Subject: Robot arm for small machine shops

Hello,

We sell workshop automation from a catalogue, mostly to small firms that still grind, polish and load lathes by hand. They keep asking for a six-axis industrial robot arm of their size. We expect to sell 300 a year.

It must carry 6 kg with the wrist centre 900 mm from the base's turning axis, hold it there level, and also work in to 200 mm. The base should turn 150° each way. Base and arm joints should reach 250°/s, wrist joints 300°/s. It must return to a point within 0.1 mm. The last 350 mm behind the tool face has to pass a 160 mm square machine window. Our fitters have a light hoist, so 60 kg at most.

It will live in grinding dust and coolant splash (IP54), with nothing outside that can snag. Tools follow ISO 9409-1-31.5-4-M5 and need air by 4 mm tube and eight 24 V signals close by. Our stand has four M10 threads on a 185 mm square and two 8 mm pins, at (96, -68) and (-96, 68) from its centre. Our cabinet feeds six 200 V servo axes, 2 kW in all, through a size 6B power plug with 18 contacts and a round signal plug with 36.

If the power fails, the arm must stay up, and afterwards know its position without a homing run. If the control fails at full speed with full load, the three main joints must still stop without harm to the main structure; small parts may be replaced. Fitters service it at the customer's with hand tools, and must be able to reset its zero there.

We have machining, sheet metal, welding and assembly in house, and regular suppliers of mouldings, forgings, castings, extrusions, gears, printed parts, rubber, electronics and coatings.

Regards,
Product manager, workshop automation

The designer's answer:

## What 6 kg at 900 mm asks of the joints

The tool face lies 94 mm beyond the wrist centre. With 25 mm from the base axis to axis 2, 455 mm of upper arm and 420 mm of forearm, the wrist reaches 25 + 455 + 420 = 900 mm.

Stretched level, the payload alone loads axis 2 with 6 × 9.81 × 0.969 = 57 N m. The arm's own weight brings this to an estimated 165 N m. That is the holding case. The crash case is the base at 360°/s: the payload then moves at 0.99 × 6.28 = 6.2 m/s and carries 116 J; the whole arm carries an estimated 260 J.

To fold, the forearm is set 35 mm off the elbow axis, so it lies beside the upper arm's centre line. With the upper arm 43.5° back and the elbow bent 127.5°, the wrist centre is 126 mm from the base axis.

## Main choices

| Choice | Taken | Alternative at the brief's limits | Why it loses |
|---|---|---|---|
| Gears | Strain wave | Planetary with 3 arcmin of play | 969 × 0.00087 = 0.84 mm at the tool; 0.1 is allowed |
| Axes 2, 3, 5 | Forks with a second bearing | One-sided joints | Side moments from the base, up to 304 N m, fall on one cheek and one bearing, and there is no free axle for cables |
| Base motor | Beside the gear, on a belt | In line below it | Closes the centre, where a 17 mm harness must rise |
| Motors 5 and 6 | In forearm and wrist | Behind the elbow, with shafts and bevels | 3 arcmin of bevel play on 94 mm is 0.08 mm, most of the allowance |
| Links | Cast aluminium | Cast iron, same walls | Motors and gears take 19.4 kg of about 50; the other 30, mostly castings, would weigh about 2.7 times as much |

Motors 5 and 6 have a price, which is weight far out: 0.48 kg at the wrist adds 0.48 × 9.81 × 0.875 = 4 N m to axis 2.

## Torque, axis by axis

The motor column is motor torque × ratio × 0.75 for the gear, and × 0.95 where there is a belt. Axis 4 also loses 0.27 N m at its input to seals and bearings.

| Axis | Motor, W | To hold, N m | Gear rated / peak, N m | Motor gives, N m | Speed, °/s |
|---|---|---|---|---|---|
| 1 | 750 | none | 118 / 304 | 137 | 360 |
| 2 | 1000 | 165 | 178 / 433 | 240 | 288 |
| 3 | 400 | 55 | 63 / 137 | 74 | 360 |
| 4 | 150 | 6 | 19 / 43 | 21 | 380 |
| 5 | 100 | 6 | 19 / 43 | 18 | 390 |
| 6 | 50 | none if centred | 5.4 / 18 | 6 | 615 |

Axis 2 is the tight one, at 93% of its gear's rating. Axis 3 limits how far the load may stand out: the 8 N m left there allow its centre 8 / 58.9 = 0.136 m beyond the tool face. The peak torque of axis 2 passes through twelve M5 screws on a 100 mm circle: 433 / 0.05 / 12 = 0.72 kN each, which friction between the clamped faces carries: even a class 8.8 screw, tightened to about 7 kN, holds 0.15 × 7 = 1.05 kN.

Each gear has a crossed roller bearing. Opposite it, axes 2 and 3 have a 70 × 90 × 10 ball bearing and axis 5 one of 40 × 52 × 7. Their hollow axles float on their screws, which are tightened last, so they don't fight the gear's bearing.

## A harness through five moving joints

Nothing may snag, so leads and air run inside. Loose cores in a braided sleeve twist more easily than jacketed cables. The bundle rises through a 29 mm tube in axis 1, passes through the hollow axles of axes 2, 3 and 5, and crosses axis 4 in a 15.6 mm tube. Clips, split rubber bushes and, at axis 3, a shrunk boot hold both ends of each moving length. Axis 1 twists 520 mm of it by 170°, or 327° a metre; axis 5 is the hardest, with 120° over 205 mm, or 585° a metre, and its life there is to be tested. At axis 2 the bundle lies in a loop that winds like a clock spring.

## Stopping a runaway

A nose on the shoulder meets a capped 15 mm steel post on the pedestal, which is meant to bend first, at up to 25 kN. The nose then has up to 150 MPa against the 165 of A356 in temper T6, too little in hand for an estimate: the order must name T6, and the nose must be thicker. On axes 2 and 3 a steel dog runs in a groove that ends in soft aluminium blocks. Peak torque presses the axis 2 block with 433 / 0.077 = 5.6 kN on 9 × 12 mm, or 52 MPa, which it survives, as it yields at about 190. At full speed and reach the blocks should shorten by about 5.4 and 2.5 mm, and are then replaced together with the joint's ball bearing.

## Making 300 a year

This volume pays for sand patterns, but hardly for die-casting dies.

| Pieces | Material | Process | What it asks of the shape |
|---|---|---|---|
| Links and covers, 15 castings | Aluminium A356 | Sand cast, milled, painted | 1.5° draft; 2 mm stock on fits, 1.5 on cover rims |
| Pulleys, nose ring, motor flange, pilot ring, roll tube | Aluminium 6061-T6 | Turned, anodised; pulley teeth milled | Plain round forms |
| Wrist carrier | Aluminium 6061-T6 | Laser cut, milled, anodised | Fits bored from one side |
| Tool flange; hollow axles | Steel C45 | Turned; nickelled or blackened | Fits turned together |
| Stop post, two dogs | 42CrMo4 | Turned | Simple round sections; only the post is meant to bend |
| Crush blocks | Aluminium 5052-H32 | Laser cut | Flat outline |
| Motor plates, retainers, bottom plate | Steel S235 | Laser cut, zinc plated | Flat |
| Waist tube | Acetal | Turned | Collar trapped behind the gear |
| Wrist cable guide | PA12 | Powder printed | Curved tube in one piece |
| Cable bushes; gaskets | NBR; foam | Laser cut | Flat |
| Battery board | FR4 | Etched, assembled | |

The main bought parts are motors with brakes and multi-turn encoders, gears, belts, bearings, seals, connectors, clips and screws.

## Building it and getting back in

1. The shoulder with gear 1 goes on the pedestal; motor 1 enters through the neck.
2. Wrist, forearm and elbow are built on the bench and set into the upper arm. A detachable cheek closes that fork.
3. The arm slides into the shoulder with 1.5 mm to spare each side. Only then do the pilot ring, motor 2 and the far axle go in.
4. The harness is threaded, motor 3 fitted with its belt, and the covers closed on foam gaskets.

Slotted motor plates tension the belts. Plugs in the neck and behind the elbow part the harness, so the forearm comes off with its own leads. A 5 mm gauge pin sets the zero of axes 1, 2, 3 and 5; notches set 4 and 6.

## Check against the brief

The model that follows leaves two needs partly missed: it has no hollow axis 6, and a runaway could harm the castings at its stops. Its release waits for the changes and tests named here, and for an answer on the tool's tube and cable.

| Target | Verdict |
|---|---|
| 6 kg at 900 mm, held level | To be checked once the arm's parts are weighed, as their weight is estimated: by calculation axis 2 holds 165 of 178 N m with the load centred at the tool face; with it 0.136 m beyond, axis 3 has nothing in hand |
| In to 200 mm | Met: 126 mm |
| Base 150° each way | Met: 170° |
| 250 and 300°/s | Met if the motors reach 5,760 rpm, which axis 4 needs and their order must name: 288 and 380 at the slowest |
| 0.1 mm repeatability | To be tested |
| 160 mm window | Met by the bare arm, about 140 × 134 mm; to be tested with the tool's plugs, which stand on top of the forearm; 160 − 134 leaves them 26 mm, so an angled signal plug and an angled push-in piece for the air tube must come in the box; neither is in the model yet |
| 60 kg | About 50, estimated; to be weighed |
| IP54 | To be tested; the bottom plate too lies on a foam gasket, inside its screws, as coolant would creep in between bare faces |
| Nothing to snag | Partly missed: the harness is inside, but the tool's air tube and signal cable run outside from the forearm's top to the tool; the supply lines are at the rear. Only a hollow axis 6, with a larger gear, would take tube and cable inside: may they stay outside? |
| ISO tool face | Met: holes, 20 mm bore and 40 mm pilot, which stands 94 − 87.5 = 6.5 mm proud of the nose, against the 6 mm that tools centred on it need; a tool face at 90 mm would leave them 2.5 |
| Air and eight signals | Met: the eight signals share a ninth core as their return, so the socket on the forearm has twelve contacts; one of eight would miss a signal. The return carries 1.5 A for all eight together |
| Stand | Met: four 11 mm holes on the 185 mm square; two round pins could jam in two round holes, so the foot has one round hole, at (96, -68), and one slot, at (-96, 68), that points at it, which takes a diamond pin as well |
| Cabinet plugs | Met: 6 × 3 phases fill the 18 contacts; brakes 12, tool 9 and encoders 12 + 2 + 1 fill the 36 |
| 2 kW in all | To be tested: motor ratings add up to 2.45 kW, so the duty cycle decides; the controller has to be set to cap the sum at 2 kW, which may slow some moves |
| Stays up without power | Met: brake torque × ratio is 320, 104, 44 and 26 N m on axes 2 to 5, against 165, 55, 6 and 6; axes 3 to 5 rely on their belts for it, and a snapped one would drop forearm or tool on a fitter. Fitters must prop both or lay them down before they reach under; a label on the forearm, not in the model yet, and the manual must say so, and the manual must have the belts changed at the first crack, and at the latest at the age that their maker gives |
| Position kept | Two cells feed the encoders; to be tested |
| Safe stop of axes 1 to 3 | Partly missed: the shoulder's nose and the holes of both dogs need the changes named above and here; then to be tested at full energy. A rolled forearm hits the upper arm at 144° forward and 116° back, so the range of axis 3 ends 4.5° before; gap, buffer and block take 0.3 + 57.3 × (1.5 + 2.5) / 62 = 4.0° of that. On axis 2 they take 0.3 + 57.3 × (1.5 + 5.4) / 77 = 5.4° of 5.5°, so its groove must end a degree sooner. Its dog presses the shoulder with up to 39,000 / (20 × 10) = 195 MPa, above yield, so that hole needs a wider steel bush. The dog of axis 3 also tilts in the elbow, and presses the mouth of its hole with up to 23,000 × (1 / (18 × 20) + 6 × 15 / (18 × 20²)) = 351 MPa, so it needs a longer shank and a wider steel bush |
| Zero and service on site | Met with hand tools and the pin; axes 4 and 6 are set by eye. On axis 4, 0.1 mm misread at 60 mm moves the tool face, with the wrist bent, by 0.1 × 94 / 60 = 0.16 mm, so taught points must be checked afterwards |
| 300 a year | Processes suit it; not costed |

Trade-offs I accept:

- Axes 4 and 6 turn more than once and have only software limits.
- Axis 3 ends at 139.5° forward and 111.5° back, 16° and 8° short of what an unrolled forearm could use, so that its stops catch a rolled one too.
- The axis 2 cam is centred through three sliding fits. At their limits these add up to about 0.06 mm, so its run-out needs measuring. This stays open: above the gear maker's limit, the pilot ring must be ground to fit.
- Covers are located only by their screws.

design.py (build123d, millimetres) builds the pieces and their assembly, and ends with product, the parts list, where each made piece names the folder of its shop programs. Its other words: bodies: what moves as one, the first standing still; joins: how the copies of a body hold; joints: a tree, each at 0 in the pose drawn; couples: gears, screws, belts and cables; cables: drawn only; order: each copy with the way it comes from, and how far; show: about six seconds of the product at work; stands: false if it is held, hung or bolted down; mounted: what a wall, door or bench holds; yearly: how many are made in a year; spec: the ratings, loads, sizes and flows of such a product; drives: what moves each axis; tools: tool points with their payload; tolerances: datums, sizes and fits that matter, by piece. Part 1 of 4:

FILE: design.py
"""Six-axis industrial robot arm, 6 kg payload, 900 mm reach."""

import math
from collections import defaultdict, namedtuple
from functools import cache

from build123d import *
from build123d.topology.shape_core import SkipClean


# ---------------------------------------------------------------- axes
AXIS2_X, AXIS2_Z = 25, 400
ARM_LENGTH = 455
ELBOW_OFFSET = 35
FOREARM_LENGTH = 420
FLANGE_X = 94
ARM_LEAN, ELBOW_BEND, WRIST_BEND = -43.5, 127.5, 54

WORLD = Location()
ARM = Pos(AXIS2_X, 0, AXIS2_Z) * Rot(0, ARM_LEAN - 90, 0)  # x along the upper arm, z to its back
FORE = ARM * Pos(ARM_LENGTH, 0, 0) * Rot(0, ELBOW_BEND, 0) * Pos(0, 0, ELBOW_OFFSET)  # x along axis 4
WRIST = FORE * Pos(FOREARM_LENGTH, 0, 0) * Rot(0, WRIST_BEND, 0)  # x along axis 6
HUB2, HUB3, ELBOW_HUB, HUB5, CENTRE = (AXIS2_X, AXIS2_Z), (ARM_LENGTH, 0), (0, -ELBOW_OFFSET), (FOREARM_LENGTH, 0), (0, 0)

# ---------------------------------------------------------------- shop sizes
STOCK = 2  # on the faces and bores of castings
DRAFT = math.tan(math.radians(1.5))
COVER_WALL = 4
COVER_STOCK = 1.5  # on the rims of covers
FOAM, GASKET = 1, 0.7  # a gasket as cut, and the gap that squeezes it by 30%
PAD = {3: 5, 4: 6.2, 5: 8.5}  # round each screw a cover bears on its link, metal on metal
SEAM = 1.2  # beside a cast edge
LEAD_IN = 0.5
O_RING_SQUEEZE = 0.2
PITCH = {3: 0.5, 4: 0.7, 5: 0.8, 6: 1, 8: 1.25, 10: 1.5, 12: 1, 16: 2}
CLEARANCE = {3: 3.4, 4: 4.5, 5: 5.5, 6: 6.6, 10: 11}
HEAD = {3: 5.5, 4: 7, 5: 8.5, 6: 10, 8: 13, 10: 16}
SOCKET = {3: 2.5, 4: 3, 5: 4, 6: 5, 8: 6, 10: 8}
BUTTON = {4: (7.6, 2.2), 5: (9.5, 2.75), 6: (10.5, 3.3)}
COUNTERBORE = {3: 6.5, 4: 8, 5: 9.5, 6: 12}
COVER_BOSS = {3: 10, 4: 11}  # round the counterbores, inside the covers of upper arm and forearm
DRILL_POINT = 140
GAUGE_PIN, NOTCH = 5, 1.5  # a pin through two reamed holes sets the zero of axes 1, 2, 3 and 5, two notches in line that of 4 and 6

# ---------------------------------------------------------------- helpers: places
WAYS = {"+X": Vector(1, 0, 0), "-X": Vector(-1, 0, 0), "+Y": Vector(0, 1, 0), "-Y": Vector(0, -1, 0), "+Z": Vector(0, 0, 1), "-Z": Vector(0, 0, -1)}


def sign(side):
    return 1 if side[0] == "+" else -1


def opposite(side):
    return ("-" if side[0] == "+" else "+") + side[1]


def spot(side, level, at):
    """The point at that level along the side's axis; at gives the other two coordinates in the order x, y, z."""
    u, v = at
    return Vector(*{"X": (level, u, v), "Y": (u, level, v), "Z": (u, v, level)}[side[1]])


def seat(side, level, at=CENTRE):
    """A plane there that looks toward the side."""
    return Plane(spot(side, level, at), x_dir=(0, 1, 0) if side[1] == "X" else (1, 0, 0), z_dir=WAYS[side])


def polar(radius, angle, about=CENTRE):
    return (about[0] + radius * math.cos(math.radians(angle)), about[1] + radius * math.sin(math.radians(angle)))


def ring(diameter, count, about=CENTRE, start=None):
    """A bolt circle; it straddles the axes unless start is given."""
    return [polar(diameter / 2, (180 / count if start is None else start) + 360 * k / count, about) for k in range(count)]


def corners(u, v, about=CENTRE):
    return [(about[0] + a * u, about[1] + b * v) for a, b in ((1, 1), (-1, 1), (-1, -1), (1, -1))]


# ---------------------------------------------------------------- helpers: bodies
def rod(side, start, end, d, at=CENTRE, d_end=None):
    """A cylinder or cone along the side's axis, d across at start."""
    plane, length = seat(("+" if end > start else "-") + side[1], start, at), abs(end - start)
    return Solid.make_cylinder(d / 2, length, plane) if d_end in (None, d) else Solid.make_cone(d / 2, d_end / 2, length, plane)


def block(x0, x1, y0, y1, z0, z1):
    return Solid.make_box(abs(x1 - x0), abs(y1 - y0), abs(z1 - z0), Plane((min(x0, x1), min(y0, y1), min(z0, z1))))


def polygon(side, level, points, radius=0):
    wire = Wire.make_polygon([spot(side, level, p) for p in points])
    return Face(wire).fillet_2d(radius, wire.vertices()).outer_wire() if radius else wire


def frame(side, level, box, radius=0, grow=0):
    """The rounded rectangle u0, u1, v0, v1."""
    u0, u1, v0, v1 = box
    return polygon(side, level, [(u0 - grow, v0 - grow), (u1 + grow, v0 - grow), (u1 + grow, v1 + grow), (u0 - grow, v1 + grow)], radius and radius + grow)


def prism(wire, side, length):
    return Solid.extrude(Face(wire), WAYS["+" + side[1]] * length)


def slab(side, start, end, box, radius=0, taper=0):
    """A rounded block from start to end, smaller by taper a side at the end."""
    if taper and radius:
        return Solid.make_loft([frame(side, start, box, radius), frame(side, end, box, radius, -taper)], ruled=True)
    if taper:
        u0, u1, v0, v1 = box
        low, high = ([spot(side, level, p) for p in ((u0 + t, v0 + t), (u1 - t, v0 + t), (u1 - t, v1 - t), (u0 + t, v1 - t))] for level, t in ((start, 0), (end, taper)))
        return Solid(Shell([Face(Wire.make_polygon(points)) for points in (low, high, *((low[k - 1], low[k], high[k], high[k - 1]) for k in range(4)))]))
    return prism(frame(side, start, box, radius), side, end - start)


def spun(profile, side="+Z", at=CENTRE, radius=0):
    """The profile (radius, level) turned about the side's axis; radius rounds its corners."""
    wire = Wire.make_polygon([spot(side, level, (at[0] + r, at[1])) for r, level in profile])
    face = Face(wire)
    if radius:
        face = face.fillet_2d(radius, [v for v in face.vertices() if any(r > 0 and (Vector(v) - spot(side, level, (at[0] + r, at[1]))).length < 1e-6 for r, level in profile)])
    return Solid.revolve(face, 360, Axis(spot(side, 0, at), WAYS["+" + side[1]]))


def inset(points, by):
    """A closed outline, drawn in by so much all round."""
    turn = math.copysign(1, sum(a[0] * b[1] - b[0] * a[1] for a, b in zip(points, points[1:] + points[:1])))
    out = []
    for before, p, after in zip(points[-1:] + points, points, points[1:] + points[:1]):
        way = ((Vector(p) - Vector(before)).normalized() + (Vector(after) - Vector(p)).normalized()).normalized()
        out.append((p[0] - turn * by * way.Y, p[1] + turn * by * way.X))
    return out


def between(first, second, share):
    return [(a[0] + (b[0] - a[0]) * share, a[1] + (b[1] - a[1]) * share) for a, b in zip(first, second)]


def flowing(outlines, side="+Y"):
    """A smooth body through closed outlines, each (level, points)."""
    first, knots = outlines[0][1], [0]
    for a, b in zip(first, first[1:] + first[:1]):
        knots.append(knots[-1] + math.dist(a, b))
    return Solid.make_loft([Wire([Edge.make_spline([spot(side, level, p) for p in points], periodic=True, parameters=knots)]) for level, points in outlines])


def flank(outline, levels, wall=0):
    """The side outline carried across the link, drawn in at each (y, inset)."""
    return flowing([(y, inset(outline, by + wall)) for y, by in levels])


def crown(rows, wall=0, lean=0.0, reach=100):
    """The crowned sides of a link along x: rows of (x, near half width, far half width, radius of the crown); lean is their draft from z = 0."""
    wires = []
    for x, near, far, radius in rows:
        sag, edges = lean * reach + reach**2 / (2 * radius), []
        for s, half in ((-1, near - wall), (1, far - wall)):
            if lean:
                edges += [Edge.make_bezier((x, s * half, 0), (x, s * (half - lean * reach / 2), z / 2), (x, s * (half - sag), z)) for z in (-reach, reach)]
            else:
                edges.append(Edge.make_bezier((x, s * (half - sag), -reach), (x, s * (half + sag), 0), (x, s * (half - sag), reach)))
        wires.append(Wire([*edges, *(Edge.make_line((x, wall + sag - near, z), (x, far - wall - sag, z)) for z in (-reach, reach))]))
    return Solid.make_loft(wires)


def tunnel(rows):
    """A room along x through rounded sections: rows of (x, y0, y1, z0, z1, radius)."""
    return Solid.make_loft([frame("+X", x, box, radius) for x, *box, radius in rows])


def drafted(side, reach, box, way=1):
    """The box at the parting, drawn in (way = -1: opened out) by the draft toward both ends of the side's axis."""
    return joined(*(slab(side, 0, end, box, 0, way * DRAFT * reach) for end in (-reach, reach)))


def ovals(side, rows, wall=0):
    """A body through ellipses: rows of (level, centre, half length, half width)."""
    return Solid.make_loft([Wire([Edge.make_spline([spot(side, level, (at[0] + (a - wall) * c, at[1] + (b - wall) * s)) for c, s in ring(2, 24, start=0)], periodic=True,
        parameters=list(range(25)))]) for level, at, a, b in rows])


def whole(shape):
    """The one solid that a boolean leaves, without its crumbs."""
    solids = [s for part in (shape if isinstance(shape, list) else [shape]) for s in part.solids()]
    return max(solids, key=lambda s: s.volume) if len(solids) > 1 else solids[0]


def common(first, *others):
    with SkipClean():
        for other in others:
            first = whole(first.intersect(other))
    return first


def joined(first, *others):
    with SkipClean():
        return whole(first.fuse(*others))


def less(first, *others):
    with SkipClean():
        return whole(first.cut(*others))


def lugs(side, rim, top, points, middle, d):
    """Drafted screw bosses that grow from the rim to the top and run out into the wall, away from middle(point)."""
    out = []
    for p in points:
        m = middle(p)
        angle = math.degrees(math.atan2(p[1] - m[1], p[0] - m[0]))
        wires = []
        for level, r in ((rim, d / 2), (top, d / 2 + DRAFT * abs(top - rim))):
            a, tip, b = (spot(side, level, polar(r, angle + turn, p)) for turn in (90, 180, 270))
            far = spot(side, 0, polar(30, angle))
            wires.append(Wire([Edge.make_three_point_arc(a, tip, b), Edge.make_line(b, b + far), Edge.make_line(b + far, a + far), Edge.make_line(a + far, a)]))
        out.append(Solid.make_loft(wires, ruled=True))
    return out


def softened(first, second, radius):
    """What two smooth bodies share, with the creases between them rounded."""
    body = common(first, second)
    on = lambda edge, solid: any(all(face.distance_to(edge @ t) < 0.01 for t in (0.3, 0.7)) for face in solid.faces() if face.geom_type != GeomType.PLANE)
    return body.fillet(radius, [e for e in body.edges() if on(e, first) and on(e, second)])


# ---------------------------------------------------------------- helpers: machined features
# Each is cut from a side, from the level top down to the level floor; the programs are written from the same lists.
Cut = namedtuple("Cut", "kind side top floor where size note", defaults=(None,))


def facing(side, top, floor, box, radius=0):
    return Cut("pocket", side, top, floor, box, radius)


def recess(side, top, floor, outline, islands=()):
    """What lies inside a closed wire at the floor's level, but outside the islands."""
    return Cut("recess", side, top, floor, Face(outline, list(islands)), None)


def gasket_bed(side, level, box, m, screws):
    """Sinks the faced rim of a cover, except for a pad round each screw."""
    floor = level - sign(side) * GASKET
    return recess(side, level + sign(side), floor, frame(side, floor, box), (Wire.make_circle(PAD[m] / 2, seat(side, floor, p)) for p in screws))


def bore(side, top, floor, d, at=CENTRE, mouth=None):
    """A round recess; with a mouth it is a fit, H7, and has a lead-in at that level."""
    return Cut("bore", side, top, floor, at, d, mouth)


def rim_face(side, top, floor, d, inner, at=CENTRE):
    """A faced ring round something that stands higher."""
    return Cut("rim", side, top, floor, at, d, inner)


def ring_groove(side, face, size, at=CENTRE):
    """For an O-ring (bore, cord) in a face."""
    middle, width = sum(size), round(1.35 * size[1])
    return Cut("ring groove", side, face + sign(side), face - sign(side) * (1 - O_RING_SQUEEZE) * size[1], at, middle + width, middle - width)


def back_bore(side, top, floor, d, at=CENTRE):
    """A pilot that lies behind a smaller opening."""
    return Cut("back bore", side, top, floor, at, d)


def line_bore(side, mouth, depth, d, at=CENTRE):
    """A fit that opens toward the side, but is bored from the other side in one set-up with the seat there."""
    up = sign(side)
    return [Cut("line bore", opposite(side), mouth - up * depth, mouth + up * LEAD_IN, at, d), Cut("lead-in", side, mouth + up * 3, mouth - up, at, d, mouth)]


def groove(side, top, floor, width, hole, radius, start, end, about=CENTRE):
    """An arc between two angles, with a wider hole at each end."""
    return Cut("groove", side, top, floor, (radius, start, end, about), width, hole)


def groove_ends(cut):
    radius, start, end, about = cut.where
    return [polar(radius, angle, about) for angle in (start, end)]


def groove_outline(cut):
    (radius, start, end, about), half = cut.where, cut.size / 2
    wall = lambda r, a, b: [polar(r, angle, about) for angle in (a, (a + b) / 2, b)]
    tip = lambda a, turn: [polar(half, a + turn + k, polar(radius, a, about)) for k in (0, 90, 180)]
    return Wire([Edge.make_three_point_arc(*(spot(cut.side, cut.floor, p) for p in arc))
        for arc in (wall(radius + half, start, end), tip(end, 0), wall(radius - half, end, start), tip(start, 180))])


def notch(side, top, floor, start, end):
    """A straight witness mark."""
    return Cut("notch", side, top, floor, (start, end), NOTCH)


def slot(side, top, floor, width, start, end):
    """Holds a pin across, and leaves it free along its line."""
    return Cut("notch", side, top, floor, (start, end), width)


def holes(side, top, floor, d, points):
    return Cut("drill", side, top, floor, points, d)


def counterbores(side, top, floor, d, points):
    return Cut("counterbore", side, top, floor, points, d)


def tapped(side, top, floor, m, points):
    return Cut("tap", side, top, floor, points, m)


def reamed(side, top, floor, d, points):
    return Cut("ream", side, top, floor, points, d)


def drill_size(cut):
    """Diameter of the drill that opens a hole, and how far it goes past the hole's floor."""
    return {"tap": lambda: (cut.size - PITCH[cut.size], 2.5 * PITCH[cut.size]), "ream": lambda: (cut.size - 0.2, 1)}.get(cut.kind, lambda: (cut.size, 0))()


def drill_point(d):
    return d / 2 / math.tan(math.radians(DRILL_POINT / 2))


def removed(cut):
    """The solids that a cut takes away."""
    kind, side, top, floor, where, size, mouth = cut
    up = sign(side)
    if kind == "pocket":
        return [slab(side, top, floor, where, size)]
    if kind == "recess":
        return [Solid.extrude(where, WAYS["+" + side[1]] * (top - floor))]
    if kind == "groove":
        return [joined(prism(groove_outline(cut), side, top - floor), *(rod(side, top, floor, cut.note, p) for p in groove_ends(cut)))]
    if kind == "notch":
        a, b = (spot(side, floor, p) for p in where)
        along, across = (b - a).normalized() * size / 2, (b - a).normalized().cross(WAYS[side]) * size / 2
        ends = [Edge.make_three_point_arc(p + across, p + along * s, p - across) for p, s in ((a, -1), (b, 1))]
        return [prism(Wire([*ends, *(Edge.make_line(a + across * s, b + across * s) for s in (1, -1))]), side, top - floor)]
    if kind in ("bore", "back bore", "line bore", "lead-in"):
        r = size / 2
        wall = [(r, top)] if mouth is None else [(r, mouth - up * LEAD_IN), (r + LEAD_IN + 0.2, mouth + up * 0.2), (r + LEAD_IN + 0.2, top)]
        return [spun([(0, floor), (r, floor), *wall, (0, top)], side, where)]
    if kind in ("rim", "ring groove"):
        return [spun([(mouth / 2, floor), (size / 2, floor), (size / 2, top), (mouth / 2, top)], side, where)]
    if kind == "counterbore":
        return [rod(side, top, floor, size, p) for p in where]
    d, past = drill_size(cut)
    end = floor - up * past
    step = [(d / 2, floor), (size / 2, floor)] if past else []
    return [spun([(0, end - up * drill_point(d)), (d / 2, end), *step, (size / 2, top + up * 0.3), (0, top + up * 0.3)], side, p) for p in where]


def machine(cuts):
    """Takes the cuts off the part that is being built."""
    with SkipClean():
        for cut in cuts:
            add(removed(cut), mode=Mode.SUBTRACT, clean=False)


def threads(cuts):
    return [{"male": False, "d": c.size, "pitch": PITCH[c.size], "from": spot(c.side, c.top, p), "to": spot(c.side, c.floor, p)} for c in cuts if c.kind == "tap" for p in c.where]


def held(d, where, size="H7", position=0.05, ra=1.6):
    """A round fit that the drawing holds closer than the shop's usual; where lies on its axis."""
    return {"at": where, "d": d, "size": size, "position": position, "ra": ra}


def fits(cuts):
    """The seats, pilots and pin holes among the cuts."""
    seats = [(c, c.note, c.where, 0.05 if c.size <= 100 else 0.08) for c in cuts if c.kind in ("bore", "lead-in") and c.note is not None]
    seats += [(c, c.top, p, 0.035 if len(c.where) > 1 else 0.06) for c in cuts if c.kind == "ream" for p in c.where]
    return [held(c.size, spot(c.side, mouth - sign(c.side) * 1.2, p), position=zone) for c, mouth, p, zone in seats]


def finished(blank, cuts):
    with BuildPart() as part:
        add(blank, clean=False)
        machine(cuts)
    return part.part


def turned(profile, cuts=()):
    """A piece turned about z from its half section (radius, z), then drilled."""
    with BuildPart() as part:
        with BuildSketch(Plane.XZ):
            Polygon(*profile, align=None)
        revolve(axis=Axis.Z)
        machine(cuts)
    return part.part


# ---------------------------------------------------------------- bought units
# Servo motors as they are built for robots: standard flanges, with short frames and shafts cut to length
Motor = namedtuple("Motor", "watts torque frame length pilot circle screw shaft stub flange rotor plugs grams")
MOTOR_1000 = Motor(1000, 3.2, 90, 111, 80, 100, 6, 19, 35, 8, (52, 44), 91, 3500)  # axis 2
MOTOR_750 = Motor(750, 2.4, 80, 115, 70, 90, 6, 19, 35, 8, (44, 44), 94, 2900)  # axis 1
MOTOR_400 = Motor(400, 1.3, 60, 108, 50, 70, 5, 14, 21, 7, (34, 42), 88, 1600)  # axis 3
MOTOR_150 = Motor(150, 0.48, 40, 104, 30, 46, 3, 8, 25, 5, (20, 46), 86, 740)  # axis 4
MOTOR_100 = Motor(100, 0.32, 40, 92, 30, 46, 3, 8, 25, 5, (20, 34), 75, 620)  # axis 5
MOTOR_50 = Motor(50, 0.16, 38, 84, 30, 45, 3, 8, 20, 5, (18, 28), 68.5, 480)  # axis 6
MOTOR_SPLIT = (0.58, 0.82)  # where the stator and the brake end, as shares of the length
PILOT_HEIGHT = 2.5
SHAFT_SEALS = {MOTOR_1000: (30, 5), MOTOR_50: (16, 4)}  # outside and width: these two motors face the grease of their gears
# Housings for crimped contacts, with the outlet at the back or a side: across the motor, along it, and deep
Plug = namedtuple("Plug", "name nose body")
LARGE_PLUG = Plug("Large power plug", (16, 10, 6), (20, 14, 14))
SMALL_PLUG = Plug("Small power plug", (12, 8, 4), (15, 11, 10))
ENCODER_PLUG = Plug("Encoder plug", (6, 5, 3), (9, 8, 7))
PLUG_GAP, PLUG_GRIP = 2.5, 0.04
KEYS = {8: (3, 1.2), 14: (5, 2), 19: (6, 2.5), 25: (5, 1), 45: (8, 1.5)}  # shaft: width of its key, height above it
SLIP, LARGE_SLIP = 0.03, 0.07  # come off the diameter of what slides into a fit: up to 100, and above
CENTRING = 0.01  # the same for the h6 pilots of axes 2 and 6, whose cams have no bearings but their motors'

# Hat-type strain wave units with a crossed roller bearing. z runs from the back of the outer ring to the face of the inner ring.
# Their input shafts and slim lip seals are made to order, and size 14 has its inner screws on 46 for the usual 44, to clear the tool pilot.
Reducer = namedtuple("Reducer", "size ratio outer outer_circle screw count ring inner inner_circle length cup shaft bore reach seal o_ring grams")
REDUCER = {
    1: Reducer(32, 80, 142, 132, 5, 12, 22, 110, 100, 40, 81, 45, 36, (1, 77), (27.5, 6), (82, 2), (1130, 1420, 740)),
    2: Reducer(32, 100, 142, 132, 5, 12, 22, 110, 100, 40, 81, 32, 19, (8, 39), (28, 6), (86, 2), (1150, 1380, 570)),
    3: Reducer(25, 80, 110, 102, 4, 12, 14, 85, 77, 34, 63, 14, 0, (1, 60), (18.5, 5), (64, 2), (520, 760, 320)),
    4: Reducer(17, 50, 80, 74, 3, 12, 11, 60, 54, 27, 43, 25, 19, (1, 49), (17, 6), (44, 1.5), (225, 305, 135)),
    5: Reducer(17, 80, 80, 74, 3, 12, 7, 60, 54, 26.5, 43, 8, 0, (1, 37.5), (11, 5), (44, 1.5), (175, 280, 75)),
    6: Reducer(14, 50, 70, 64, 3, 8, 7, 52, 46, 24, 35, 16, 8, (1, 23), None, (36, 1.5), (130, 205, 62)),
}
HIGH_TORQUE = (2, 4)  # the series with 30% more torque in the same sizes
# A belt-driven input runs in two sealed ball bearings of the unit, one inside the hat and one in the face of the inner ring
InputBearing = namedtuple("InputBearing", "bore outer width hub")
INPUT_BEARINGS = {1: InputBearing(45, 58, 7, 66), 3: InputBearing(15, 28, 7, 34), 4: InputBearing(25, 32, 4, 37), 5: InputBearing(8, 16, 4, 21)}
SPLINE_WALL = 3
SEAT_RELIEF, RELIEF_DEPTH = {2: 72, 3: 46}, 1  # the middle of these units' seats stays as cast, for the fixture's clamps
PILOT2_DEPTH = 4  # of the recess in the face of unit 2, as wide as the motor's pilot
END_CAPS, CAP_GRIP = {"End cap": (32, 5), "Sight cap": (22, 4)}, 0.3  # shut the back of unit 2 against the harness, and the sight hole of belt 4
END_CAP = END_CAPS["End cap"]
DIRECT = {2: (15, -1), 6: (14.5, 1)}  # level at which the motor's shaft ends in the wave generator, and the way it points
END_SCREW = {19: 6, 8: 3}
COLLARS6 = (MOTOR_50.pilot, 1.8), (55, 3)  # diameter and height of the pilots on the back and the front of unit 6's outer ring

Belt = namedtuple("Belt", "pitch teeth motor_teeth centres width")
BELT = {1: Belt(5, 40, 40, 80, 12), 3: Belt(5, 24, 24, 200, 12), 4: Belt(3, 40, 22, 45.7, 6), 5: Belt(3, 26, 26, 150, 6)}
# HTD profiles by pitch: pitch line above the tips, groove depth and width, belt's back, pulley's face and flange, set screw
Tooth = namedtuple("Tooth", "line depth groove back face flange screw")
TOOTH = {5: Tooth(0.57, 2.2, 3, 1.6, 14, 1.5, 4), 3: Tooth(0.38, 1.3, 2, 1.2, 7, 1, 3)}

# Second supports of axes 2, 3 and 5: a thin ball bearing on a hollow axle, preloaded by a wave spring under a retainer.
# The axle floats in its bore and on its screws, which are tightened last: the bearing sets it, and does not fight the reducer's own.
Support = namedtuple("Support", "bore outer width collar spring waves spigot hollow circle screw count retainer retainer_circle play")
LARGE = Support(70, 90, 10, 1.5, 1.5, 6, 52, 48, 60, 4, 6, 103, 97, 0.8)
SMALL = Support(40, 52, 7, 1, 1, 4, 26, 22, 32, 3, 4, 65, 59, 0.6)
JOURNAL_GRIP = 0.012
RETAINER = 1.5


def sliding(d):
    return d - (SLIP if d <= 100 else LARGE_SLIP)


def keyed(d, z0, z1, play=0.0):
    """The key on a shaft, or with play its keyway."""
    width, height = KEYS[d]
    return block(0, d / 2 + height + play, -(width + play) / 2, (width + play) / 2, z0, z1)


def motor_holes(m, at=CENTRE):
    return ring(m.circle, 4, at)


def motor_section(m, diagonal):
    half = m.frame / 2
    flat = diagonal * math.sqrt(2) - half
    return [(a * u, b * v) for a, b, order in ((1, 1, 1), (-1, 1, -1), (-1, -1, 1), (1, -1, -1)) for u, v in ((half, flat), (flat, half))[::order]]


def motor_plugs(m):
    """The power and brake plug, then the encoder plug, each with its level along the motor."""
    power = LARGE_PLUG if m.frame > 60 else SMALL_PLUG
    pitch = (power.body[1] + ENCODER_PLUG.body[1]) / 2 + PLUG_GAP
    return [(power, -m.plugs + pitch / 2), (ENCODER_PLUG, -m.plugs - pitch / 2)]


def motor_case(m, z0, z1):
    """A length of the motor's case, with the sockets that lie in it."""
    case = prism(polygon("+Z", z0, motor_section(m, m.circle / 2 - HEAD[m.screw] / 2 - 0.5)), "+Z", z1 - z0)
    return less(case, *(Location(seat("+X", m.frame / 2, (0, z))) * plug_nose(plug) for plug, z in motor_plugs(m)))


def plug_nose(plug, tight=0.0):
    """Keyed by a cut corner."""
    u, v, depth = (plug.nose[0] + tight) / 2, (plug.nose[1] + tight) / 2, plug.nose[2]
    return prism(polygon("+Z", -depth, [(-u, -v), (u, -v), (u, v - 1.5), (u - 1.5, v), (-u, v)]), "+Z", depth)


@cache
def make_plug(plug):
    with BuildPart() as part:
        Box(*plug.body, align=(Align.CENTER, Align.CENTER, Align.MIN))
        chamfer(part.edges().group_by(Axis.Z)[-1], 1)
        add(plug_nose(plug, PLUG_GRIP))
    return part.part


def make_motor_stator(m):
    """z = 0 is the mounting face; the shaft points to +z."""
    end, (d, length) = -MOTOR_SPLIT[0] * m.length, m.rotor
    with BuildPart() as part:
        add(motor_case(m, end, -m.flange))
        add(prism(polygon("+Z", -m.flange, motor_section(m, m.circle / 2 + HEAD[m.screw] / 2 + 0.5)), "+Z", m.flange))
        add(rod("+Z", 0, PILOT_HEIGHT, m.pilot - (CENTRING if m in (MOTOR_1000, MOTOR_50) else SLIP)))
        if m in SHAFT_SEALS:
            add(rod("+Z", PILOT_HEIGHT - SHAFT_SEALS[m][1], PILOT_HEIGHT, SHAFT_SEALS[m][0]), mode=Mode.SUBTRACT)
        add([rod("+Z", end - 1, PILOT_HEIGHT + 1, m.shaft + 0.05), rod("+Z", -m.flange - 3, -m.flange - 5 - length, d + 1)], mode=Mode.SUBTRACT)
        machine([counterbores("+Z", 1, -m.flange, CLEARANCE[m.screw], motor_holes(m))])
    return part.part


def make_motor_rotor(m):
    d, length = m.rotor
    with BuildPart() as part:
        add(rod("+Z", -m.length + 5, m.stub, m.shaft - SLIP))
        chamfer(part.edges().sort_by(Axis.Z)[-1], LEAD_IN)
        add(rod("+Z", -m.flange - 4, -m.flange - 4 - length, d))
        add(keyed(m.shaft, max(m.stub - 16, 7), m.stub - 1))
        machine(rotor_cuts(m))
    return part.part


def rotor_cuts(m):
    return [tapped("+Z", m.stub, m.stub - 2 * END_SCREW[m.shaft] - 1, END_SCREW[m.shaft], [CENTRE])] if m in (MOTOR_1000, MOTOR_50) else []


def make_motor_brake(m):
    z0, z1 = -MOTOR_SPLIT[1] * m.length, -MOTOR_SPLIT[0] * m.length
    with BuildPart() as part:
        add(motor_case(m, z0, z1))
        add([rod("+Z", z0 - 1, z1 + 1, m.shaft + 1), rod("+Z", z0 + 4, z1 + 1, m.shaft + 6)], mode=Mode.SUBTRACT)
    return part.part


def make_motor_encoder(m):
    z1, cap = -MOTOR_SPLIT[1] * m.length, -m.length + 6
    with BuildPart() as part:
        add(motor_case(m, cap, z1))
        add(rod("+Z", cap, -m.length, m.frame * 0.8, d_end=m.frame * 0.7))
        add(rod("+Z", z1 + 1, -m.length + 3, m.shaft + 6), mode=Mode.SUBTRACT)
    return part.part


def roller_track(r, play):
    """The square rollers of the output bearing, between its two rings."""
    half, level = min(r.ring / 2 - 2, (r.outer_circle - CLEARANCE[r.screw] - r.inner) / 2 - 1.5, 5), r.ring / 2 + 1
    return [(r.inner / 2 + play, level - half - play), (r.inner / 2 + half + 2 * play, level), (r.inner / 2 + play, level + half + play)]


def gear_end(axis):
    """Where the room for hat and cam ends."""
    return REDUCER[axis].length - SPLINE_WALL - (PILOT2_DEPTH if axis == 2 else 0)


def input_levels(axis):
    """Where the two bearings of a belt-driven input begin."""
    return REDUCER[axis].reach[0], gear_end(axis)


def add_input_hub(b, level, start):
    """Gives the part that is being built the hub and outer ring of an input bearing."""
    add(rod("+Z", start, level + b.width, b.hub))
    add(rod("+Z", level - 2, level + b.width + 1, b.outer - 1), mode=Mode.SUBTRACT)
    add(Pos(0, 0, level) * make_bearing_ring(b, True))


def make_flexspline(axis):
    """The bearing's outer ring with the flexible hat."""
    r = REDUCER[axis]
    shaft, cup, edge, end = r.shaft / 2 + 0.03, r.cup / 2, sliding(r.outer) / 2, gear_end(axis) - 1
    profile = [(shaft, 0), (edge - LEAD_IN, 0), (edge, LEAD_IN), (edge, r.ring), (r.inner / 2 + 0.05, r.ring), *roller_track(r, 0.05)[::-1], (r.inner / 2 + 0.05, 2),
        (cup, 2), (cup, end), (cup - 0.8, end), (cup - 0.8, 2), (shaft, 2)]
    with BuildPart() as part:
        add(turned(profile, [counterbores("+Z", r.ring + 1, -1, CLEARANCE[r.screw], ring(r.outer_circle, r.count))]))
        if axis in INPUT_BEARINGS:
            add_input_hub(INPUT_BEARINGS[axis], input_levels(axis)[0], 0)
        elif axis == 2:
            add(rod("+Z", 0, END_CAP[1] + 1, END_CAP[0] + 6))
            add(rod("+Z", -1, END_CAP[1] + 2, END_CAP[0]), mode=Mode.SUBTRACT)
        else:
            for (d, height), hole, level, up in zip(COLLARS6, (shaft, r.inner / 2 + 0.05), (0, r.ring), (-1, 1)):
                pilot, tip = (d - CENTRING) / 2, level + up * height
                add(spun([(hole, level), (pilot, level), (pilot, tip - up * 0.2), (pilot - 0.2, tip), (hole, tip)]))
    return part.part


def spline_cuts(r):
    return [tapped("+Z", r.length, r.length - 2 * r.screw - 1.5, r.screw, ring(r.inner_circle, r.count))]


def make_circular_spline(axis):
    """The bearing's inner ring with the rigid toothed ring and the groove for the face seal."""
    r = REDUCER[axis]
    shaft, cup, edge, top, end = r.shaft / 2 + 0.03, r.cup / 2 + 0.1, sliding(r.inner) / 2, r.length, gear_end(axis)
    middle, half, depth = (r.o_ring[0] + r.o_ring[1]) / 2, 0.68 * r.o_ring[1], 0.8 * r.o_ring[1]
    groove = [(middle + half, top), (middle + half, top - depth), (middle - half, top - depth), (middle - half, top)]
    low, tip, high = roller_track(r, 0)
    profile = [(cup + 1, 2.2), (edge, 2.2), (edge, low[1]), tip, (edge, high[1]), (edge, top - LEAD_IN), (edge - LEAD_IN, top), *groove, (shaft, top), (shaft, end),
        (cup, end), (cup, end / 2), (cup + 1, end / 2)]
    with BuildPart() as part:
        add(turned(profile, spline_cuts(r)))
        if axis in INPUT_BEARINGS:
            add_input_hub(INPUT_BEARINGS[axis], end, end)
        elif axis == 2:
            machine([bore("+Z", top + 1, top - PILOT2_DEPTH, MOTOR_1000.pilot, mouth=top)])
    return part.part


def make_wave_generator(axis):
    r, end = REDUCER[axis], gear_end(axis)
    with BuildPart() as part:
        add(rod("+Z", *r.reach, r.shaft - SLIP))
        chamfer(part.edges().sort_by(Axis.Z)[-1], LEAD_IN)
        add(rod("+Z", end * 0.6, end - 1.5, r.cup - 1.8))
        if axis in DIRECT:
            tip, way = DIRECT[axis]
            m = END_SCREW[r.bore]
            add([rod("+Z", tip, tip - way * 50, r.bore), keyed(r.bore, tip, tip - way * 50)], mode=Mode.SUBTRACT)
            add([rod("+Z", tip - way, tip + way * 3, CLEARANCE[m]), rod("+Z", tip + way * 2, tip + way * 50, COUNTERBORE[m])], mode=Mode.SUBTRACT)
        else:
            b = INPUT_BEARINGS[axis]
            for level in input_levels(axis):
                add([rod("+Z", level, level + b.width, b.bore + 1), Pos(0, 0, level) * make_bearing_ring(b, False)])
            add(keyed(r.shaft, r.reach[1] - TOOTH[BELT[axis].pitch].face - 1, r.reach[1] - LEAD_IN))
            if r.bore:
                add(rod("+Z", 0, 100, r.bore), mode=Mode.SUBTRACT)
    return part.part


def make_end_cap(name):
    """A rubber-clad steel cup; its flat side is at z = 0."""
    r, width = (END_CAPS[name][0] + CAP_GRIP) / 2, END_CAPS[name][1]
    return turned([(0, 0), (r, 0), (r, width - LEAD_IN), (r - LEAD_IN, width), (r - 1.5, width), (r - 1.5, 1.5), (0, 1.5)])


def make_lip_seal(shaft, outer, width):
    a, b = shaft / 2, outer / 2
    return turned([(b, 0), (b, width), (a + 1, width), (a + 1, width - 1.5), (a - 0.2, 1.2), (a + 1.2, 0.6), (a + 2.5, width - 1.5), (b - 1.5, width - 1.5), (b - 1.5, 0)])


def make_shaft_seal(m):
    return make_lip_seal(m.shaft, *SHAFT_SEALS[m])


def make_o_ring(bore_d, cord):
    with BuildPart() as part:
        Torus((bore_d + cord) / 2, cord / 2)
    return part.part


def make_bearing_ring(s, outer):
    """The balls are drawn as one track on the inner ring."""
    a, b, w = s.bore / 2, s.outer / 2, s.width
    mid, ball = (a + b) / 2, (b - a) * 0.28
    with BuildPart() as part:
        add(turned([(mid + ball * 0.6, 0), (b, 0), (b, w), (mid + ball * 0.6, w)] if outer else [(a, 0), (mid - ball * 0.6, 0), (mid - ball * 0.6, w), (a, w)]))
        with Locations((0, 0, w / 2)):
            Torus(mid, ball + 0.03 * outer, mode=Mode.SUBTRACT if outer else Mode.ADD)
    return part.part


def make_wave_spring(s):
    """Drawn a tenth into what it presses on."""
    outer, strip = s.outer / 2 - 0.3, 0.4
    wave = lambda r: Edge.make_spline([(*p, (s.spring - strip) / 2 + (s.spring - strip + 0.2) / 2 * math.cos(k * math.pi / 2))
        for k, p in enumerate(ring(2 * r, 4 * s.waves, start=0))], periodic=True)
    return Solid.extrude(Face.make_surface_from_curves(wave(outer), wave(outer - (s.outer - s.bore) * 0.14)), (0, 0, strip))


def tip_radius(pitch, teeth):
    return teeth * pitch / (2 * math.pi) - TOOTH[pitch].line


def belt_slant(b):
    """Degrees between a free span and the line of centres."""
    return math.degrees(math.asin((b.teeth - b.motor_teeth) * b.pitch / (2 * math.pi * b.centres)))


def belt_length(b):
    slant = belt_slant(b)
    return round(2 * b.centres * math.cos(math.radians(slant)) + b.pitch * (b.teeth * (180 + 2 * slant) + b.motor_teeth * (180 - 2 * slant)) / 360)


def make_belt(b):
    """Round the driven pulley at the origin and the motor's on +x; its teeth are drawn on the free spans."""
    t, slant = TOOTH[b.pitch], belt_slant(b)
    wheels = [(tip_radius(b.pitch, b.teeth), CENTRE), (tip_radius(b.pitch, b.motor_teeth), (b.centres, 0))]
    span = lambda side, out=0: [Vector(polar(r + out, side * (90 - slant), centre)) for r, centre in wheels]
    clear = math.sqrt(2 * wheels[0][0] * t.depth) + b.pitch
    with BuildPart() as part:
        with BuildSketch():
            for out, mode in ((t.back, Mode.ADD), (0, Mode.SUBTRACT)):
                with BuildLine():
                    upper, lower = Line(*span(1, out)), Line(*span(-1, out))
                    TangentArc(upper @ 1, lower @ 1, tangent=upper % 1)
                    TangentArc(upper @ 0, lower @ 0, tangent=-(upper % 0))
                make_face(mode=mode)
            for side in (1, -1):
                start, end = span(side)
                with Locations(Location((start + end) / 2, -side * slant)), GridLocations(b.pitch, 1, int(((end - start).length - 2 * clear) / b.pitch) + 1, 1):
                    Rectangle(t.groove - 0.4, 2 * t.back - 0.4)
        extrude(amount=b.width / 2, both=True)
    return part.part


@cache
def make_screw(m, length, head=None, height=None):
    """ISO 4762; with head and height ISO 7380."""
    r, h = (head or HEAD[m]) / 2, height or m
    top = [(r, 0.3), (r * 0.8, h * 0.65), (r * 0.5, h)] if head else [(r, h - m / 10), (r - m / 10, h)]
    with BuildPart() as part:
        add(turned([(0, -length), (m / 2 - 0.35, -length), (m / 2, 0.35 - length), (m / 2, 0), (r, 0), *top, (0, h)]))
        with BuildSketch(Plane.XY.offset(h)):
            RegularPolygon(SOCKET[m] / 2 * (0.8 if head else 1), 6, major_radius=False)
        extrude(amount=-0.55 * h, mode=Mode.SUBTRACT)
    return part.part


def make_set_screw(m, length):
    with BuildPart() as part:
        add(turned([(0, -length), (m * 0.33, -length), (m / 2, m * 0.17 - length), (m / 2, 0), (0, 0)]))
        with BuildSketch():
            RegularPolygon(m / 4, 6, major_radius=False)
        extrude(amount=-0.4 * length, mode=Mode.SUBTRACT)
    return part.part


def make_dowel(d, length):
    return turned([(0, 0), (d / 2 - 0.3, 0), (d / 2, 1), (d / 2, length - 1), (d / 2 - 0.3, length), (0, length)])


def make_diamond_pin(d, length):
    """Its shank is pressed in; its head slides, and is relieved along x, toward the round dowel."""
    shank, head = (d + 0.04) / 2, (d - 0.04) / 2
    with BuildPart() as part:
        add(turned([(0, 0), (shank - 0.3, 0), (shank, 1), (shank, length / 2), (head, length / 2), (head, length - 1), (head - 0.3, length), (0, length)]))
        with BuildSketch(Plane.XY.offset(length / 2)):
            Circle(d)
            Polygon((0.35 * d, 0), (0, 0.8 * d), (-0.35 * d, 0), (0, -0.8 * d), align=None, mode=Mode.SUBTRACT)
        extrude(amount=length, mode=Mode.SUBTRACT)
    return part.part


# ---------------------------------------------------------------- drive parts
PULLEYS = {name: (BELT[axis].pitch, BELT[axis].motor_teeth if "motor" in name else BELT[axis].teeth, d) for name, axis, d in (
    ("Waist pulley", 1, REDUCER[1].shaft), ("Waist motor pulley", 1, MOTOR_750.shaft), ("Elbow pulley", 3, REDUCER[3].shaft), ("Roll pulley", 4, REDUCER[4].shaft),
    ("Roll motor pulley", 4, MOTOR_150.shaft), ("Wrist pulley", 5, REDUCER[5].shaft))}  # pitch, teeth, bore
PULLEY_RIM = 1.8  # of the flange over the tips
KEY_PLAY = 0.04


def pulley_profile(name):
    """Teeth from z = 0 up, the flange under them."""
    pitch, teeth, d = PULLEYS[name]
    r, t, c = tip_radius(pitch, teeth), TOOTH[pitch], 0.3
    return [(d / 2 + c, -t.flange), (r + PULLEY_RIM, -t.flange), (r + PULLEY_RIM, 0), (r, 0), (r, t.face), (d / 2 + c, t.face), (d / 2, t.face - c), (d / 2, c - t.flange)]


def pulley_screw(name):
    """Thread and length of the set screw, and the radius of the key that it bears on."""
    pitch, _, d = PULLEYS[name]
    t, key = TOOTH[pitch], d / 2 + KEYS[d][1]
    return t.screw, t.screw, key


def pulley_cuts(name):
    pitch, teeth, _ = PULLEYS[name]
    m, _, key = pulley_screw(name)
    return [tapped("+X", tip_radius(pitch, teeth), key - 2 * PITCH[m], m, [(0, TOOTH[pitch].face / 2)])]


def make_pulley(name):
    pitch, teeth, d = PULLEYS[name]
    r, t = tip_radius(pitch, teeth), TOOTH[pitch]
    with BuildPart() as part:
        add(turned(pulley_profile(name), pulley_cuts(name)))
        add(keyed(d, -5, 20, KEY_PLAY), mode=Mode.SUBTRACT)
        with BuildSketch():
            with PolarLocations(r - t.depth + t.groove / 2 + 1, teeth):
                SlotCenterToCenter(2, t.groove)  # round-bottomed HTD groove
        extrude(amount=t.face, mode=Mode.SUBTRACT)
    return part.part


# Slotted motor plates, about the motor's axis; x points away from the driven pulley
Plate = namedtuple("Plate", "motor thickness outline radius slots screw eye", defaults=(None,))
PLATES = {
    1: Plate(MOTOR_750, 6, [(42, -42), (42, -12), (55, -7), (55, 7), (42, 12), (42, 42), (0, 42), (-16, 58.5), (-61, 58.5), (-61, -58.5), (-16, -58.5), (0, -42)], 4,
        [(-27, 49), (-27, -49), (-51, 49), (-51, -49)], 6, (47, 0)),  # with the box off, a spring balance in the eye sets the belt, and a long key reaches the screws
    3: Plate(MOTOR_400, 5, [(31, -19), (29, -29), (19, -31), (-36, -33), (-79, -33), (-79, -21), (-34, -21), (-34, 21), (-79, 21), (-79, 33), (-36, 33), (19, 31),
        (29, 29), (31, 19)], 3, [(-45, 27), (-45, -27), (-70, 27), (-70, -27)], 4),
    4: Plate(MOTOR_100, 3, [(22, -22), (22, 22), (8, 32.5), (-8, 32.5), (-22, 22), (-22, -22), (-8, -32.5), (8, -32.5)], 3, [(0, 27), (0, -27)], 4),
}
PLATES[5] = PLATES[4]
SLOT_TRAVEL = 3


def plate_cuts(p):
    return [tapped("+Z", p.thickness, -2, p.motor.screw, motor_holes(p.motor))]


def plate_blank(p):
    with BuildSketch() as sketch:
        Polygon(*p.outline, align=None)
        fillet(sketch.vertices(), p.radius)
        Circle(p.motor.pilot / 2 + 0.2, mode=Mode.SUBTRACT)
        with Locations(*p.slots):
            SlotCenterToCenter(SLOT_TRAVEL, CLEARANCE[p.screw], mode=Mode.SUBTRACT)
        if p.eye:
            with Locations(p.eye):
                Circle(CLEARANCE[p.screw] / 2, mode=Mode.SUBTRACT)
    return sketch.sketch


def make_motor_plate(p):
    with BuildPart() as part:
        extrude(plate_blank(p), amount=p.thickness, dir=(0, 0, 1))
        machine(plate_cuts(p))
    return part.part


def axle_profile(s):
    """z = 0 seats on the link."""
    a, spigot, journal, end, c = s.hollow / 2, (s.spigot - s.play) / 2, (s.bore + JOURNAL_GRIP) / 2, s.collar + s.width - 0.5, 0.4
    return [(a + c, -3), (spigot - c, -3), (spigot, c - 3), (spigot, 0), (journal + 2, 0), (journal + 2, s.collar), (journal, s.collar), (journal, end - c),
        (journal - c, end), (a + 1, end), (a, end - 1), (a, c - 3)]


def axle_cuts(s):
    return [holes("+Z", s.collar + s.width - 0.5, -0.5, s.screw + s.play, ring(s.circle, s.count))]


def make_axle(s):
    return turned(axle_profile(s), axle_cuts(s))


def retainer_holes(s, at=CENTRE):
    return ring(s.retainer_circle, s.count, at)


def make_retainer(s):
    with BuildPart() as part:
        with BuildSketch():
            Circle(s.retainer / 2 + 0.5)
            Circle(s.outer / 2 - (s.outer - s.bore) * 0.18, mode=Mode.SUBTRACT)
            with Locations(*retainer_holes(s)):
                Circle(CLEARANCE[3] / 2, mode=Mode.SUBTRACT)
        extrude(amount=RETAINER)
    return part.part


# The pilot ring slides in after the arm, and centres unit 2 on the bore that takes the motor's pilot; the motor shuts it in
PILOT_RING, RING_PLAY = (70, 11), 0.25  # bore and length; play at each end


def pilot_ring_profile():
    a, b, length, c = PILOT_RING[0] / 2, (MOTOR_1000.pilot - CENTRING) / 2, PILOT_RING[1], LEAD_IN
    return [(a + c, 0), (b - c, 0), (b, c), (b, length - c), (b - c, length), (a + c, length), (a, length - c), (a, c)]


def make_pilot_ring():
    return turned(pilot_ring_profile())


# Cable tubes keep the harness off the spinning hollow inputs; their collars are pressed into the links, behind the reducers.
# Cold frees the fit of the acetal tube of axis 1, so its collar is wider than the hole in the reducer's back, which shuts it in
Tube = namedtuple("Tube", "bore outer collar grip length")
TUBES = {1: Tube(29, 34, 62, 0.1, 84), 4: Tube(15.6, 17.6, 28, 0.04, 52)}
TUBE_COLLAR, TUBE_SUNK = 6, 0.3


def tube_profile(axis):
    t, back = TUBES[axis], -TUBE_COLLAR
    a, b, collar = t.bore / 2, t.outer / 2, (t.collar + t.grip) / 2
    return [(a + 1.2, back), (collar - LEAD_IN, back), (collar, back + LEAD_IN), (collar, -TUBE_SUNK), (b, -TUBE_SUNK), (b, t.length - 0.3), (b - 0.2, t.length),
        (a + 0.4, t.length), (a, t.length - 1), (a, back + 1.2)]


def tube_seat(axis, side, floor):
    """The bore for the collar, in the floor of a reducer's seat."""
    return bore(side, floor + sign(side), floor - sign(side) * TUBE_COLLAR, TUBES[axis].collar, mouth=floor)


def make_cable_tube(axis):
    return turned(tube_profile(axis))


# Rubber-lined P-clips and split rubber bushes grip the harness at both ends of each length that moves. Their bores are those of the packed bundles or less,
# so the sleeve round the bundle and the rubber are squeezed. A clip's screw is at the origin, and its bore runs along x.
CLIPS = {"base": 16, "motor 2": 9, "shoulder": 14, "conduit": 19, "elbow": 11, "forearm": 11}  # bores
CLIP_BAND, CLIP_WALL, CLIP_TAB, CLIP_REACH = 12, 2.3, 2, 10
BUSHES = {"Shoulder cable bush": (LARGE, CLIPS["shoulder"], 2), "Elbow cable bush": (LARGE, 13, -2.5), "Wrist cable bush": (SMALL, 8, -5)}  # axle, bore, start in the axle
BUSH_WIDTH, BUSH_GRIP, BUSH_SLIT = 8, 0.5, 0.4


def clip_centre(d):
    """y and z of the bore."""
    return d / 2 + CLIP_REACH, d / 2 + CLIP_WALL


@cache
def make_clip(d):
    y, z = clip_centre(d)
    with BuildPart() as part:
        add([rod("+Z", 0, CLIP_TAB, CLIP_BAND), block(-CLIP_BAND / 2, CLIP_BAND / 2, 0, y, 0, CLIP_TAB), rod("+X", -CLIP_BAND / 2, CLIP_BAND / 2, 2 * z, (y, z))])
        add([rod("+Z", -1, 2 * CLIP_TAB, CLEARANCE[4]), rod("+X", -CLIP_BAND, CLIP_BAND, d, (y, z))], mode=Mode.SUBTRACT)
    return part.part


def make_cable_bush(name):
    """As cut: it reaches into its axle by what that squeezes it."""
    s, d, _ = BUSHES[name]
    with BuildPart() as part:
        with BuildSketch():
            Circle((s.hollow + BUSH_GRIP) / 2)
            Circle(d / 2, mode=Mode.SUBTRACT)
            Rectangle(s.hollow, BUSH_SLIT, align=(Align.MIN, Align.CENTER), mode=Mode.SUBTRACT)
        extrude(amount=BUSH_WIDTH)
    return part.part


# At axes 3 and 5 the harness twists in a smooth guide that leads it round into the axle. The centre line lies in z = 0, and its last bend turns onto the y axis.
Guide = namedtuple("Guide", "bore outer corners radius sweep")  # radius of the last bend, and the degrees of it that the guide covers
GUIDES = {3: Guide(16, CLIPS["conduit"], [(-297, 5), (-217, -55), (-153, -80), (-83, -92.8), (0, -92.8)], 31, 85),
    5: Guide(9.5, 11.5, [(-172, -55.8), (-40, -59.3), (0, -59.3)], 14.5, 82)}
EASY_BEND, BOOT = 60, (13.6, 6, 14)  # radius of the other bends; bore, taper and neck of the shrunk boot that ties the conduit's lower end to the bundle
GUIDE_TABS, GUIDE_TAB = [(-106, -11), (-84, -11)], 3


def guide_bend(g, angle, out=0.0):
    """The point so many degrees round the last bend."""
    return polar(g.radius + out, angle - 90, (-g.radius, g.corners[-1][1] + g.radius))


def guide_tube(g):
    with BuildPart() as part:
        with BuildLine() as line:
            run = FilletPolyline(*g.corners[:-1], guide_bend(g, 0), radius=EASY_BEND)
            TangentArc(guide_bend(g, 0), guide_bend(g, g.sweep), tangent=(1, 0))
        with BuildSketch(Plane(run @ 0, z_dir=run % 0)):
            Circle(g.outer / 2)
            Circle(g.bore / 2, mode=Mode.SUBTRACT)
        sweep(path=line.wire())
    return part.part

def make_elbow_conduit():
    """Drawn without its corrugations"""
    g, (neck, taper, length) = GUIDES[3], BOOT
    wall, mouth = (g.outer - g.bore) / 2, Plane(g.corners[0], z_dir=Vector(g.corners[0]) - Vector(g.corners[1]))
    inside = [(g.bore / 2, 0), (neck / 2, taper), (neck / 2, taper + length)]
    with BuildPart() as part:
        add([guide_tube(g), mouth.location * spun([*inside, *((r + wall, z) for r, z in inside[::-1])])])
    return part.part


# Modular connectors that part the harness; the socket is on the supply's side, and its flange is screwed to a face that looks to -x
Junction = namedtuple("Junction", "section levels screws")  # levels: the socket's end, where the halves meet, the plug's end
JUNCTION_FLANGE, JUNCTION_NOSE = 2, 8


def junction_nose(j, tight=0.0):
    return prism(frame("+Z", j.levels[1], j.section, 4, tight / 2 - 2), "+Z", math.copysign(JUNCTION_NOSE, j.levels[0] - j.levels[1]))


def make_junction_socket(j):
    (y, z0), (_, z1) = j.screws
    near, far = sorted(j.section[2:], key=lambda edge: abs(edge - y))
    back, face, out = j.section[0], j.section[0] - JUNCTION_FLANGE, math.copysign(1, y - near)
    with BuildPart() as part:
        add(slab("+Z", *j.levels[:2], j.section, 4))
        add([slab("+X", face, back, (*sorted((near + out / 2, y + 5 * out)), z0 - 5, z1 + 5), 2), block(face, back, far + 4 * out, y, *j.levels[:2])])
        add(junction_nose(j), mode=Mode.SUBTRACT)
        machine([counterbores("-X", face - 1, back + 1, CLEARANCE[4], j.screws)])
    return part.part


def make_junction_plug(j):
    with BuildPart() as part:
        add([slab("+Z", *j.levels[1:], j.section, 4), junction_nose(j, PLUG_GRIP)])
    return part.part


# Hard stops of axes 2, 3 and 5: a dog in one link runs in a groove of the other, and meets a urethane buffer at each end, just past the range.
# On axes 2 and 3 the buffer lies on a crush block of soft aluminium, which bears a run-in at peak torque (52 and 31 MPa) unharmed. At full speed and reach with the payload
# (163 and 49 J) its stem, flowing at 245 MPa, is upset by 5.4 and 2.5 mm at up to 39 and 23 kN; the joint is then opened, and block and bearing are replaced.
RANGES = {1: (-170, 170), 2: (-100, 135), 3: (-111.5, 139.5), 4: (-185, 185), 5: (-120, 120), 6: (-350, 350)}  # from front, upright and straight
FOLDS3 = (-124, 160)  # the upper arm is relieved for an unrolled forearm at these angles, which lets a rolled one reach 116 back and 144 forward
Stop = namedtuple("Stop", "radius dog groove hole depth stem")  # diameter of the dog, width of the groove, its end holes, its depth, length of the block's stem
STOPS = {2: Stop(77, 20, 12, 14, 12.5, 22), 3: Stop(62, 13, 14, 16, 8.5, 14), 5: Stop(39, 6, 7, 8.5, 4.5, 0)}
STOP_PAST = 0.3  # degrees past the range at which a buffer is met; the forks of axes 2 and 3 have room for 5.5 and 4.5
BUFFER_GRIP, BUFFER_SUNK = 0.5, 0.5
STEM_WIDTH, STEM_INSET, HEAD_PLAY, BUFFER_SHEET = 9, 0.6, 0.3, 1.5


def stop_reach(axis):
    """Degrees from the dog, as it meets a buffer, to the hole at that end of the groove."""
    s = STOPS[axis]
    chord = s.dog / 2 + (BUFFER_SHEET + s.stem + math.sqrt(s.hole**2 - STEM_WIDTH**2) / 2 if s.stem else (s.hole + BUFFER_GRIP) / 2)
    return math.degrees(2 * math.asin(chord / (2 * s.radius)))


def stop_groove(axis, side, face, swing, about=CENTRE):
    """swing: the angles at which the dog stands at the ends of the range."""
    s, more = STOPS[axis], STOP_PAST + stop_reach(axis)
    return groove(side, face + sign(side), face - sign(side) * s.depth, s.groove, s.hole, s.radius, min(swing) - more, max(swing) + more, about)


def make_buffer(axis):
    r, height = (STOPS[axis].hole + BUFFER_GRIP) / 2, STOPS[axis].depth - BUFFER_SUNK
    return turned([(0, 0), (r - LEAD_IN, 0), (r, LEAD_IN), (r, height), (0, height)])


def crush_outline(axis, buffer=False):
    """The block, or its buffer, about the joint's axis with the dog on +x: a straight stem between a hollow for the dog and a round head."""
    s, reach = STOPS[axis], stop_reach(axis)
    middle, face = reach / 2 + math.degrees(s.dog / 8 / s.radius), s.dog / 2 + BUFFER_SHEET
    with BuildSketch() as sketch:
        with Locations(polar(s.radius - STEM_INSET, middle)):
            Rectangle(STEM_WIDTH, s.stem + s.hole, rotation=middle)
        with Locations(polar(s.radius, reach)):
            Circle((s.hole - HEAD_PLAY) / 2)
        with Locations((s.radius, 0)):
            Circle(face, mode=Mode.INTERSECT if buffer else Mode.SUBTRACT)
            Circle(s.dog / 2, mode=Mode.SUBTRACT)
    return sketch.sketch


def make_crush_block(axis, buffer=False):
    with BuildPart() as part:
        extrude(crush_outline(axis, buffer), amount=STOPS[axis].depth - BUFFER_SUNK, dir=(0, 0, 1))
    return part.part


# The dog of axis 2 is a flanged plug in the far cheek, with two flats on its tip; z = 0 lies on the cheek. That of axis 3 is a pin whose shank is pressed into the elbow.
DOG2_FLANGE, DOG2_CIRCLE, DOG2_LENGTH, DOG2_TIP = (44, 10), 33, 24.5, (10, 12.5)  # diameter and thickness; its screws; from the cheek's face; width and length of the flats
DOG2_PROFILE = [(0, -DOG2_FLANGE[1]), (DOG2_FLANGE[0] / 2 - LEAD_IN, -DOG2_FLANGE[1]), (DOG2_FLANGE[0] / 2, LEAD_IN - DOG2_FLANGE[1]), (DOG2_FLANGE[0] / 2, 0),
    (sliding(STOPS[2].dog) / 2, 0), (sliding(STOPS[2].dog) / 2, DOG2_LENGTH - LEAD_IN), (STOPS[2].dog / 2 - LEAD_IN, DOG2_LENGTH), (0, DOG2_LENGTH)]
DOG2_FLATS = [facing("+Z", DOG2_LENGTH + 1, DOG2_LENGTH - DOG2_TIP[1], (-15, 15, *sorted((s * DOG2_TIP[0] / 2, s * 25)))) for s in (1, -1)]
DOG2_CUTS = [holes("+Z", 0, -DOG2_FLANGE[1] - 1, CLEARANCE[6], ring(DOG2_CIRCLE, 4))]
DOG3_SHANK, DOG3_GRIP, DOG3_TIP = (18, 20), 0.04, 9  # diameter and length; z = 0 is flush with the elbow
DOG3_PROFILE = [(0, -DOG3_SHANK[1]), (DOG3_SHANK[0] / 2 - LEAD_IN, -DOG3_SHANK[1]), ((DOG3_SHANK[0] + DOG3_GRIP) / 2, 1.5 - DOG3_SHANK[1]), ((DOG3_SHANK[0] + DOG3_GRIP) / 2, 0),
    (STOPS[3].dog / 2, 0), (STOPS[3].dog / 2, DOG3_TIP - LEAD_IN), (STOPS[3].dog / 2 - LEAD_IN, DOG3_TIP), (0, DOG3_TIP)]


def make_axis_2_dog():
    return turned(DOG2_PROFILE, DOG2_FLATS + DOG2_CUTS)


def make_axis_3_dog():
    return turned(DOG3_PROFILE)


def make_blanking_plug():
    """Shuts a gauge pin's hole; z = 0 is under its head."""
    r = (GAUGE_PIN + 0.3) / 2
    return turned([(0, -5), (r - LEAD_IN, -5), (r, -4), (r, 0), (r + 1.3, 0), (r + 1.3, 1), (0, 1)])


def reducer_seat(axis, side, top, mouth, floor, at=CENTRE):
    """The bore that takes a reducer's outer ring and seal, with its tapped holes."""
    r = REDUCER[axis]
    return [bore(side, top, floor, r.outer, at, mouth), tapped(side, floor, floor - sign(side) * (1.5 * r.screw + 2.5), r.screw, ring(r.outer_circle, r.count, at))]


def axle_seat(s, side, face, depth, thread, at):
    """The bore and tapped holes for a hollow axle."""
    return [bore(side, face + sign(side), face - sign(side) * depth, s.spigot, at), tapped(side, face, face - sign(side) * thread, s.screw, ring(s.circle, s.count, at))]


def retainer_seat(s, side, face, at):
    return tapped(side, face, face - sign(side) * 6, 3, retainer_holes(s, at))


# ---------------------------------------------------------------- pedestal
FOOT, FOOT_HEIGHT, FOOT_RADIUS = 216, 17, 16
FOOT_HOLES, FOOT_SEAT = corners(92.5, 92.5), 15  # for M10
FOOT_PIN, FOOT_SLOT = (96, -68), [(-96 * s, 68 * s) for s in (0.99, 1.01)]  # a blind hole 8 H7, and a slot as wide that points at it, for the stand's pins
RIM_Z, RIM_RADIUS, WAIST, SKIRT_RADIUS = 218, 110, (101, 110), 104
NECK_X, NECK_Z, NECK_RADIUS, NECK_HALF = -153, (9, 207), 12, (55, 72)  # half widths at its edges and at its belly
DECK_Z = (185, 195, 198)  # underside, reducer's face, top of the wall that carries axis 1
PEDESTAL_ROOM = [(0, -8), (86, -8), (86, 19), (98, 27), (94, 75), (94, 130), (99, 183), (34, 183), (34, DECK_Z[2]), (102, DECK_Z[2]), (102, 228), (0, 228)]
PLATE1_Z = 146
MOTOR1_AT = (-BELT[1].centres, 0)
PLATE1_SCREWS = [(MOTOR1_AT[0] - u, v) for u, v in PLATES[1].slots]
POST_AT, POST_SEAT, POST_THREAD = (-134, 0), (31, 7), (16, 18)
POST_Z = NECK_Z[1] - POST_SEAT[1]
BOX_SCREWS = corners(38, 84, (0, sum(NECK_Z) / 2))
BOTTOM_PLATE, BOTTOM_THICKNESS, BOTTOM_RECESS, BOTTOM_SCREWS = 200, 4, 7, ring(189, 6)
BOTTOM_SEAL = 183  # the gasket lies inside this; outside it the plate bears metal on metal
SHELF, SHELF_Z, BASE_CLIP, BASE_EARTH = (-30, 14, -105, -68), (40, 48), (2, -76), (-24, -74)  # clip and earth lug hang under a shelf
# The trunk parts from the box at a junction in the neck. To change belt 1, the bottom plate and the clip come off; then the trunk's plug, and the board
# with the encoders' plugs on, are passed through the belt, so no contact is drawn and no count is lost
BASE_JUNCTION = Junction((NECK_X, NECK_X + 22, -52, -8), (125, 103, 85), [(-59, 92), (-59, 122)])
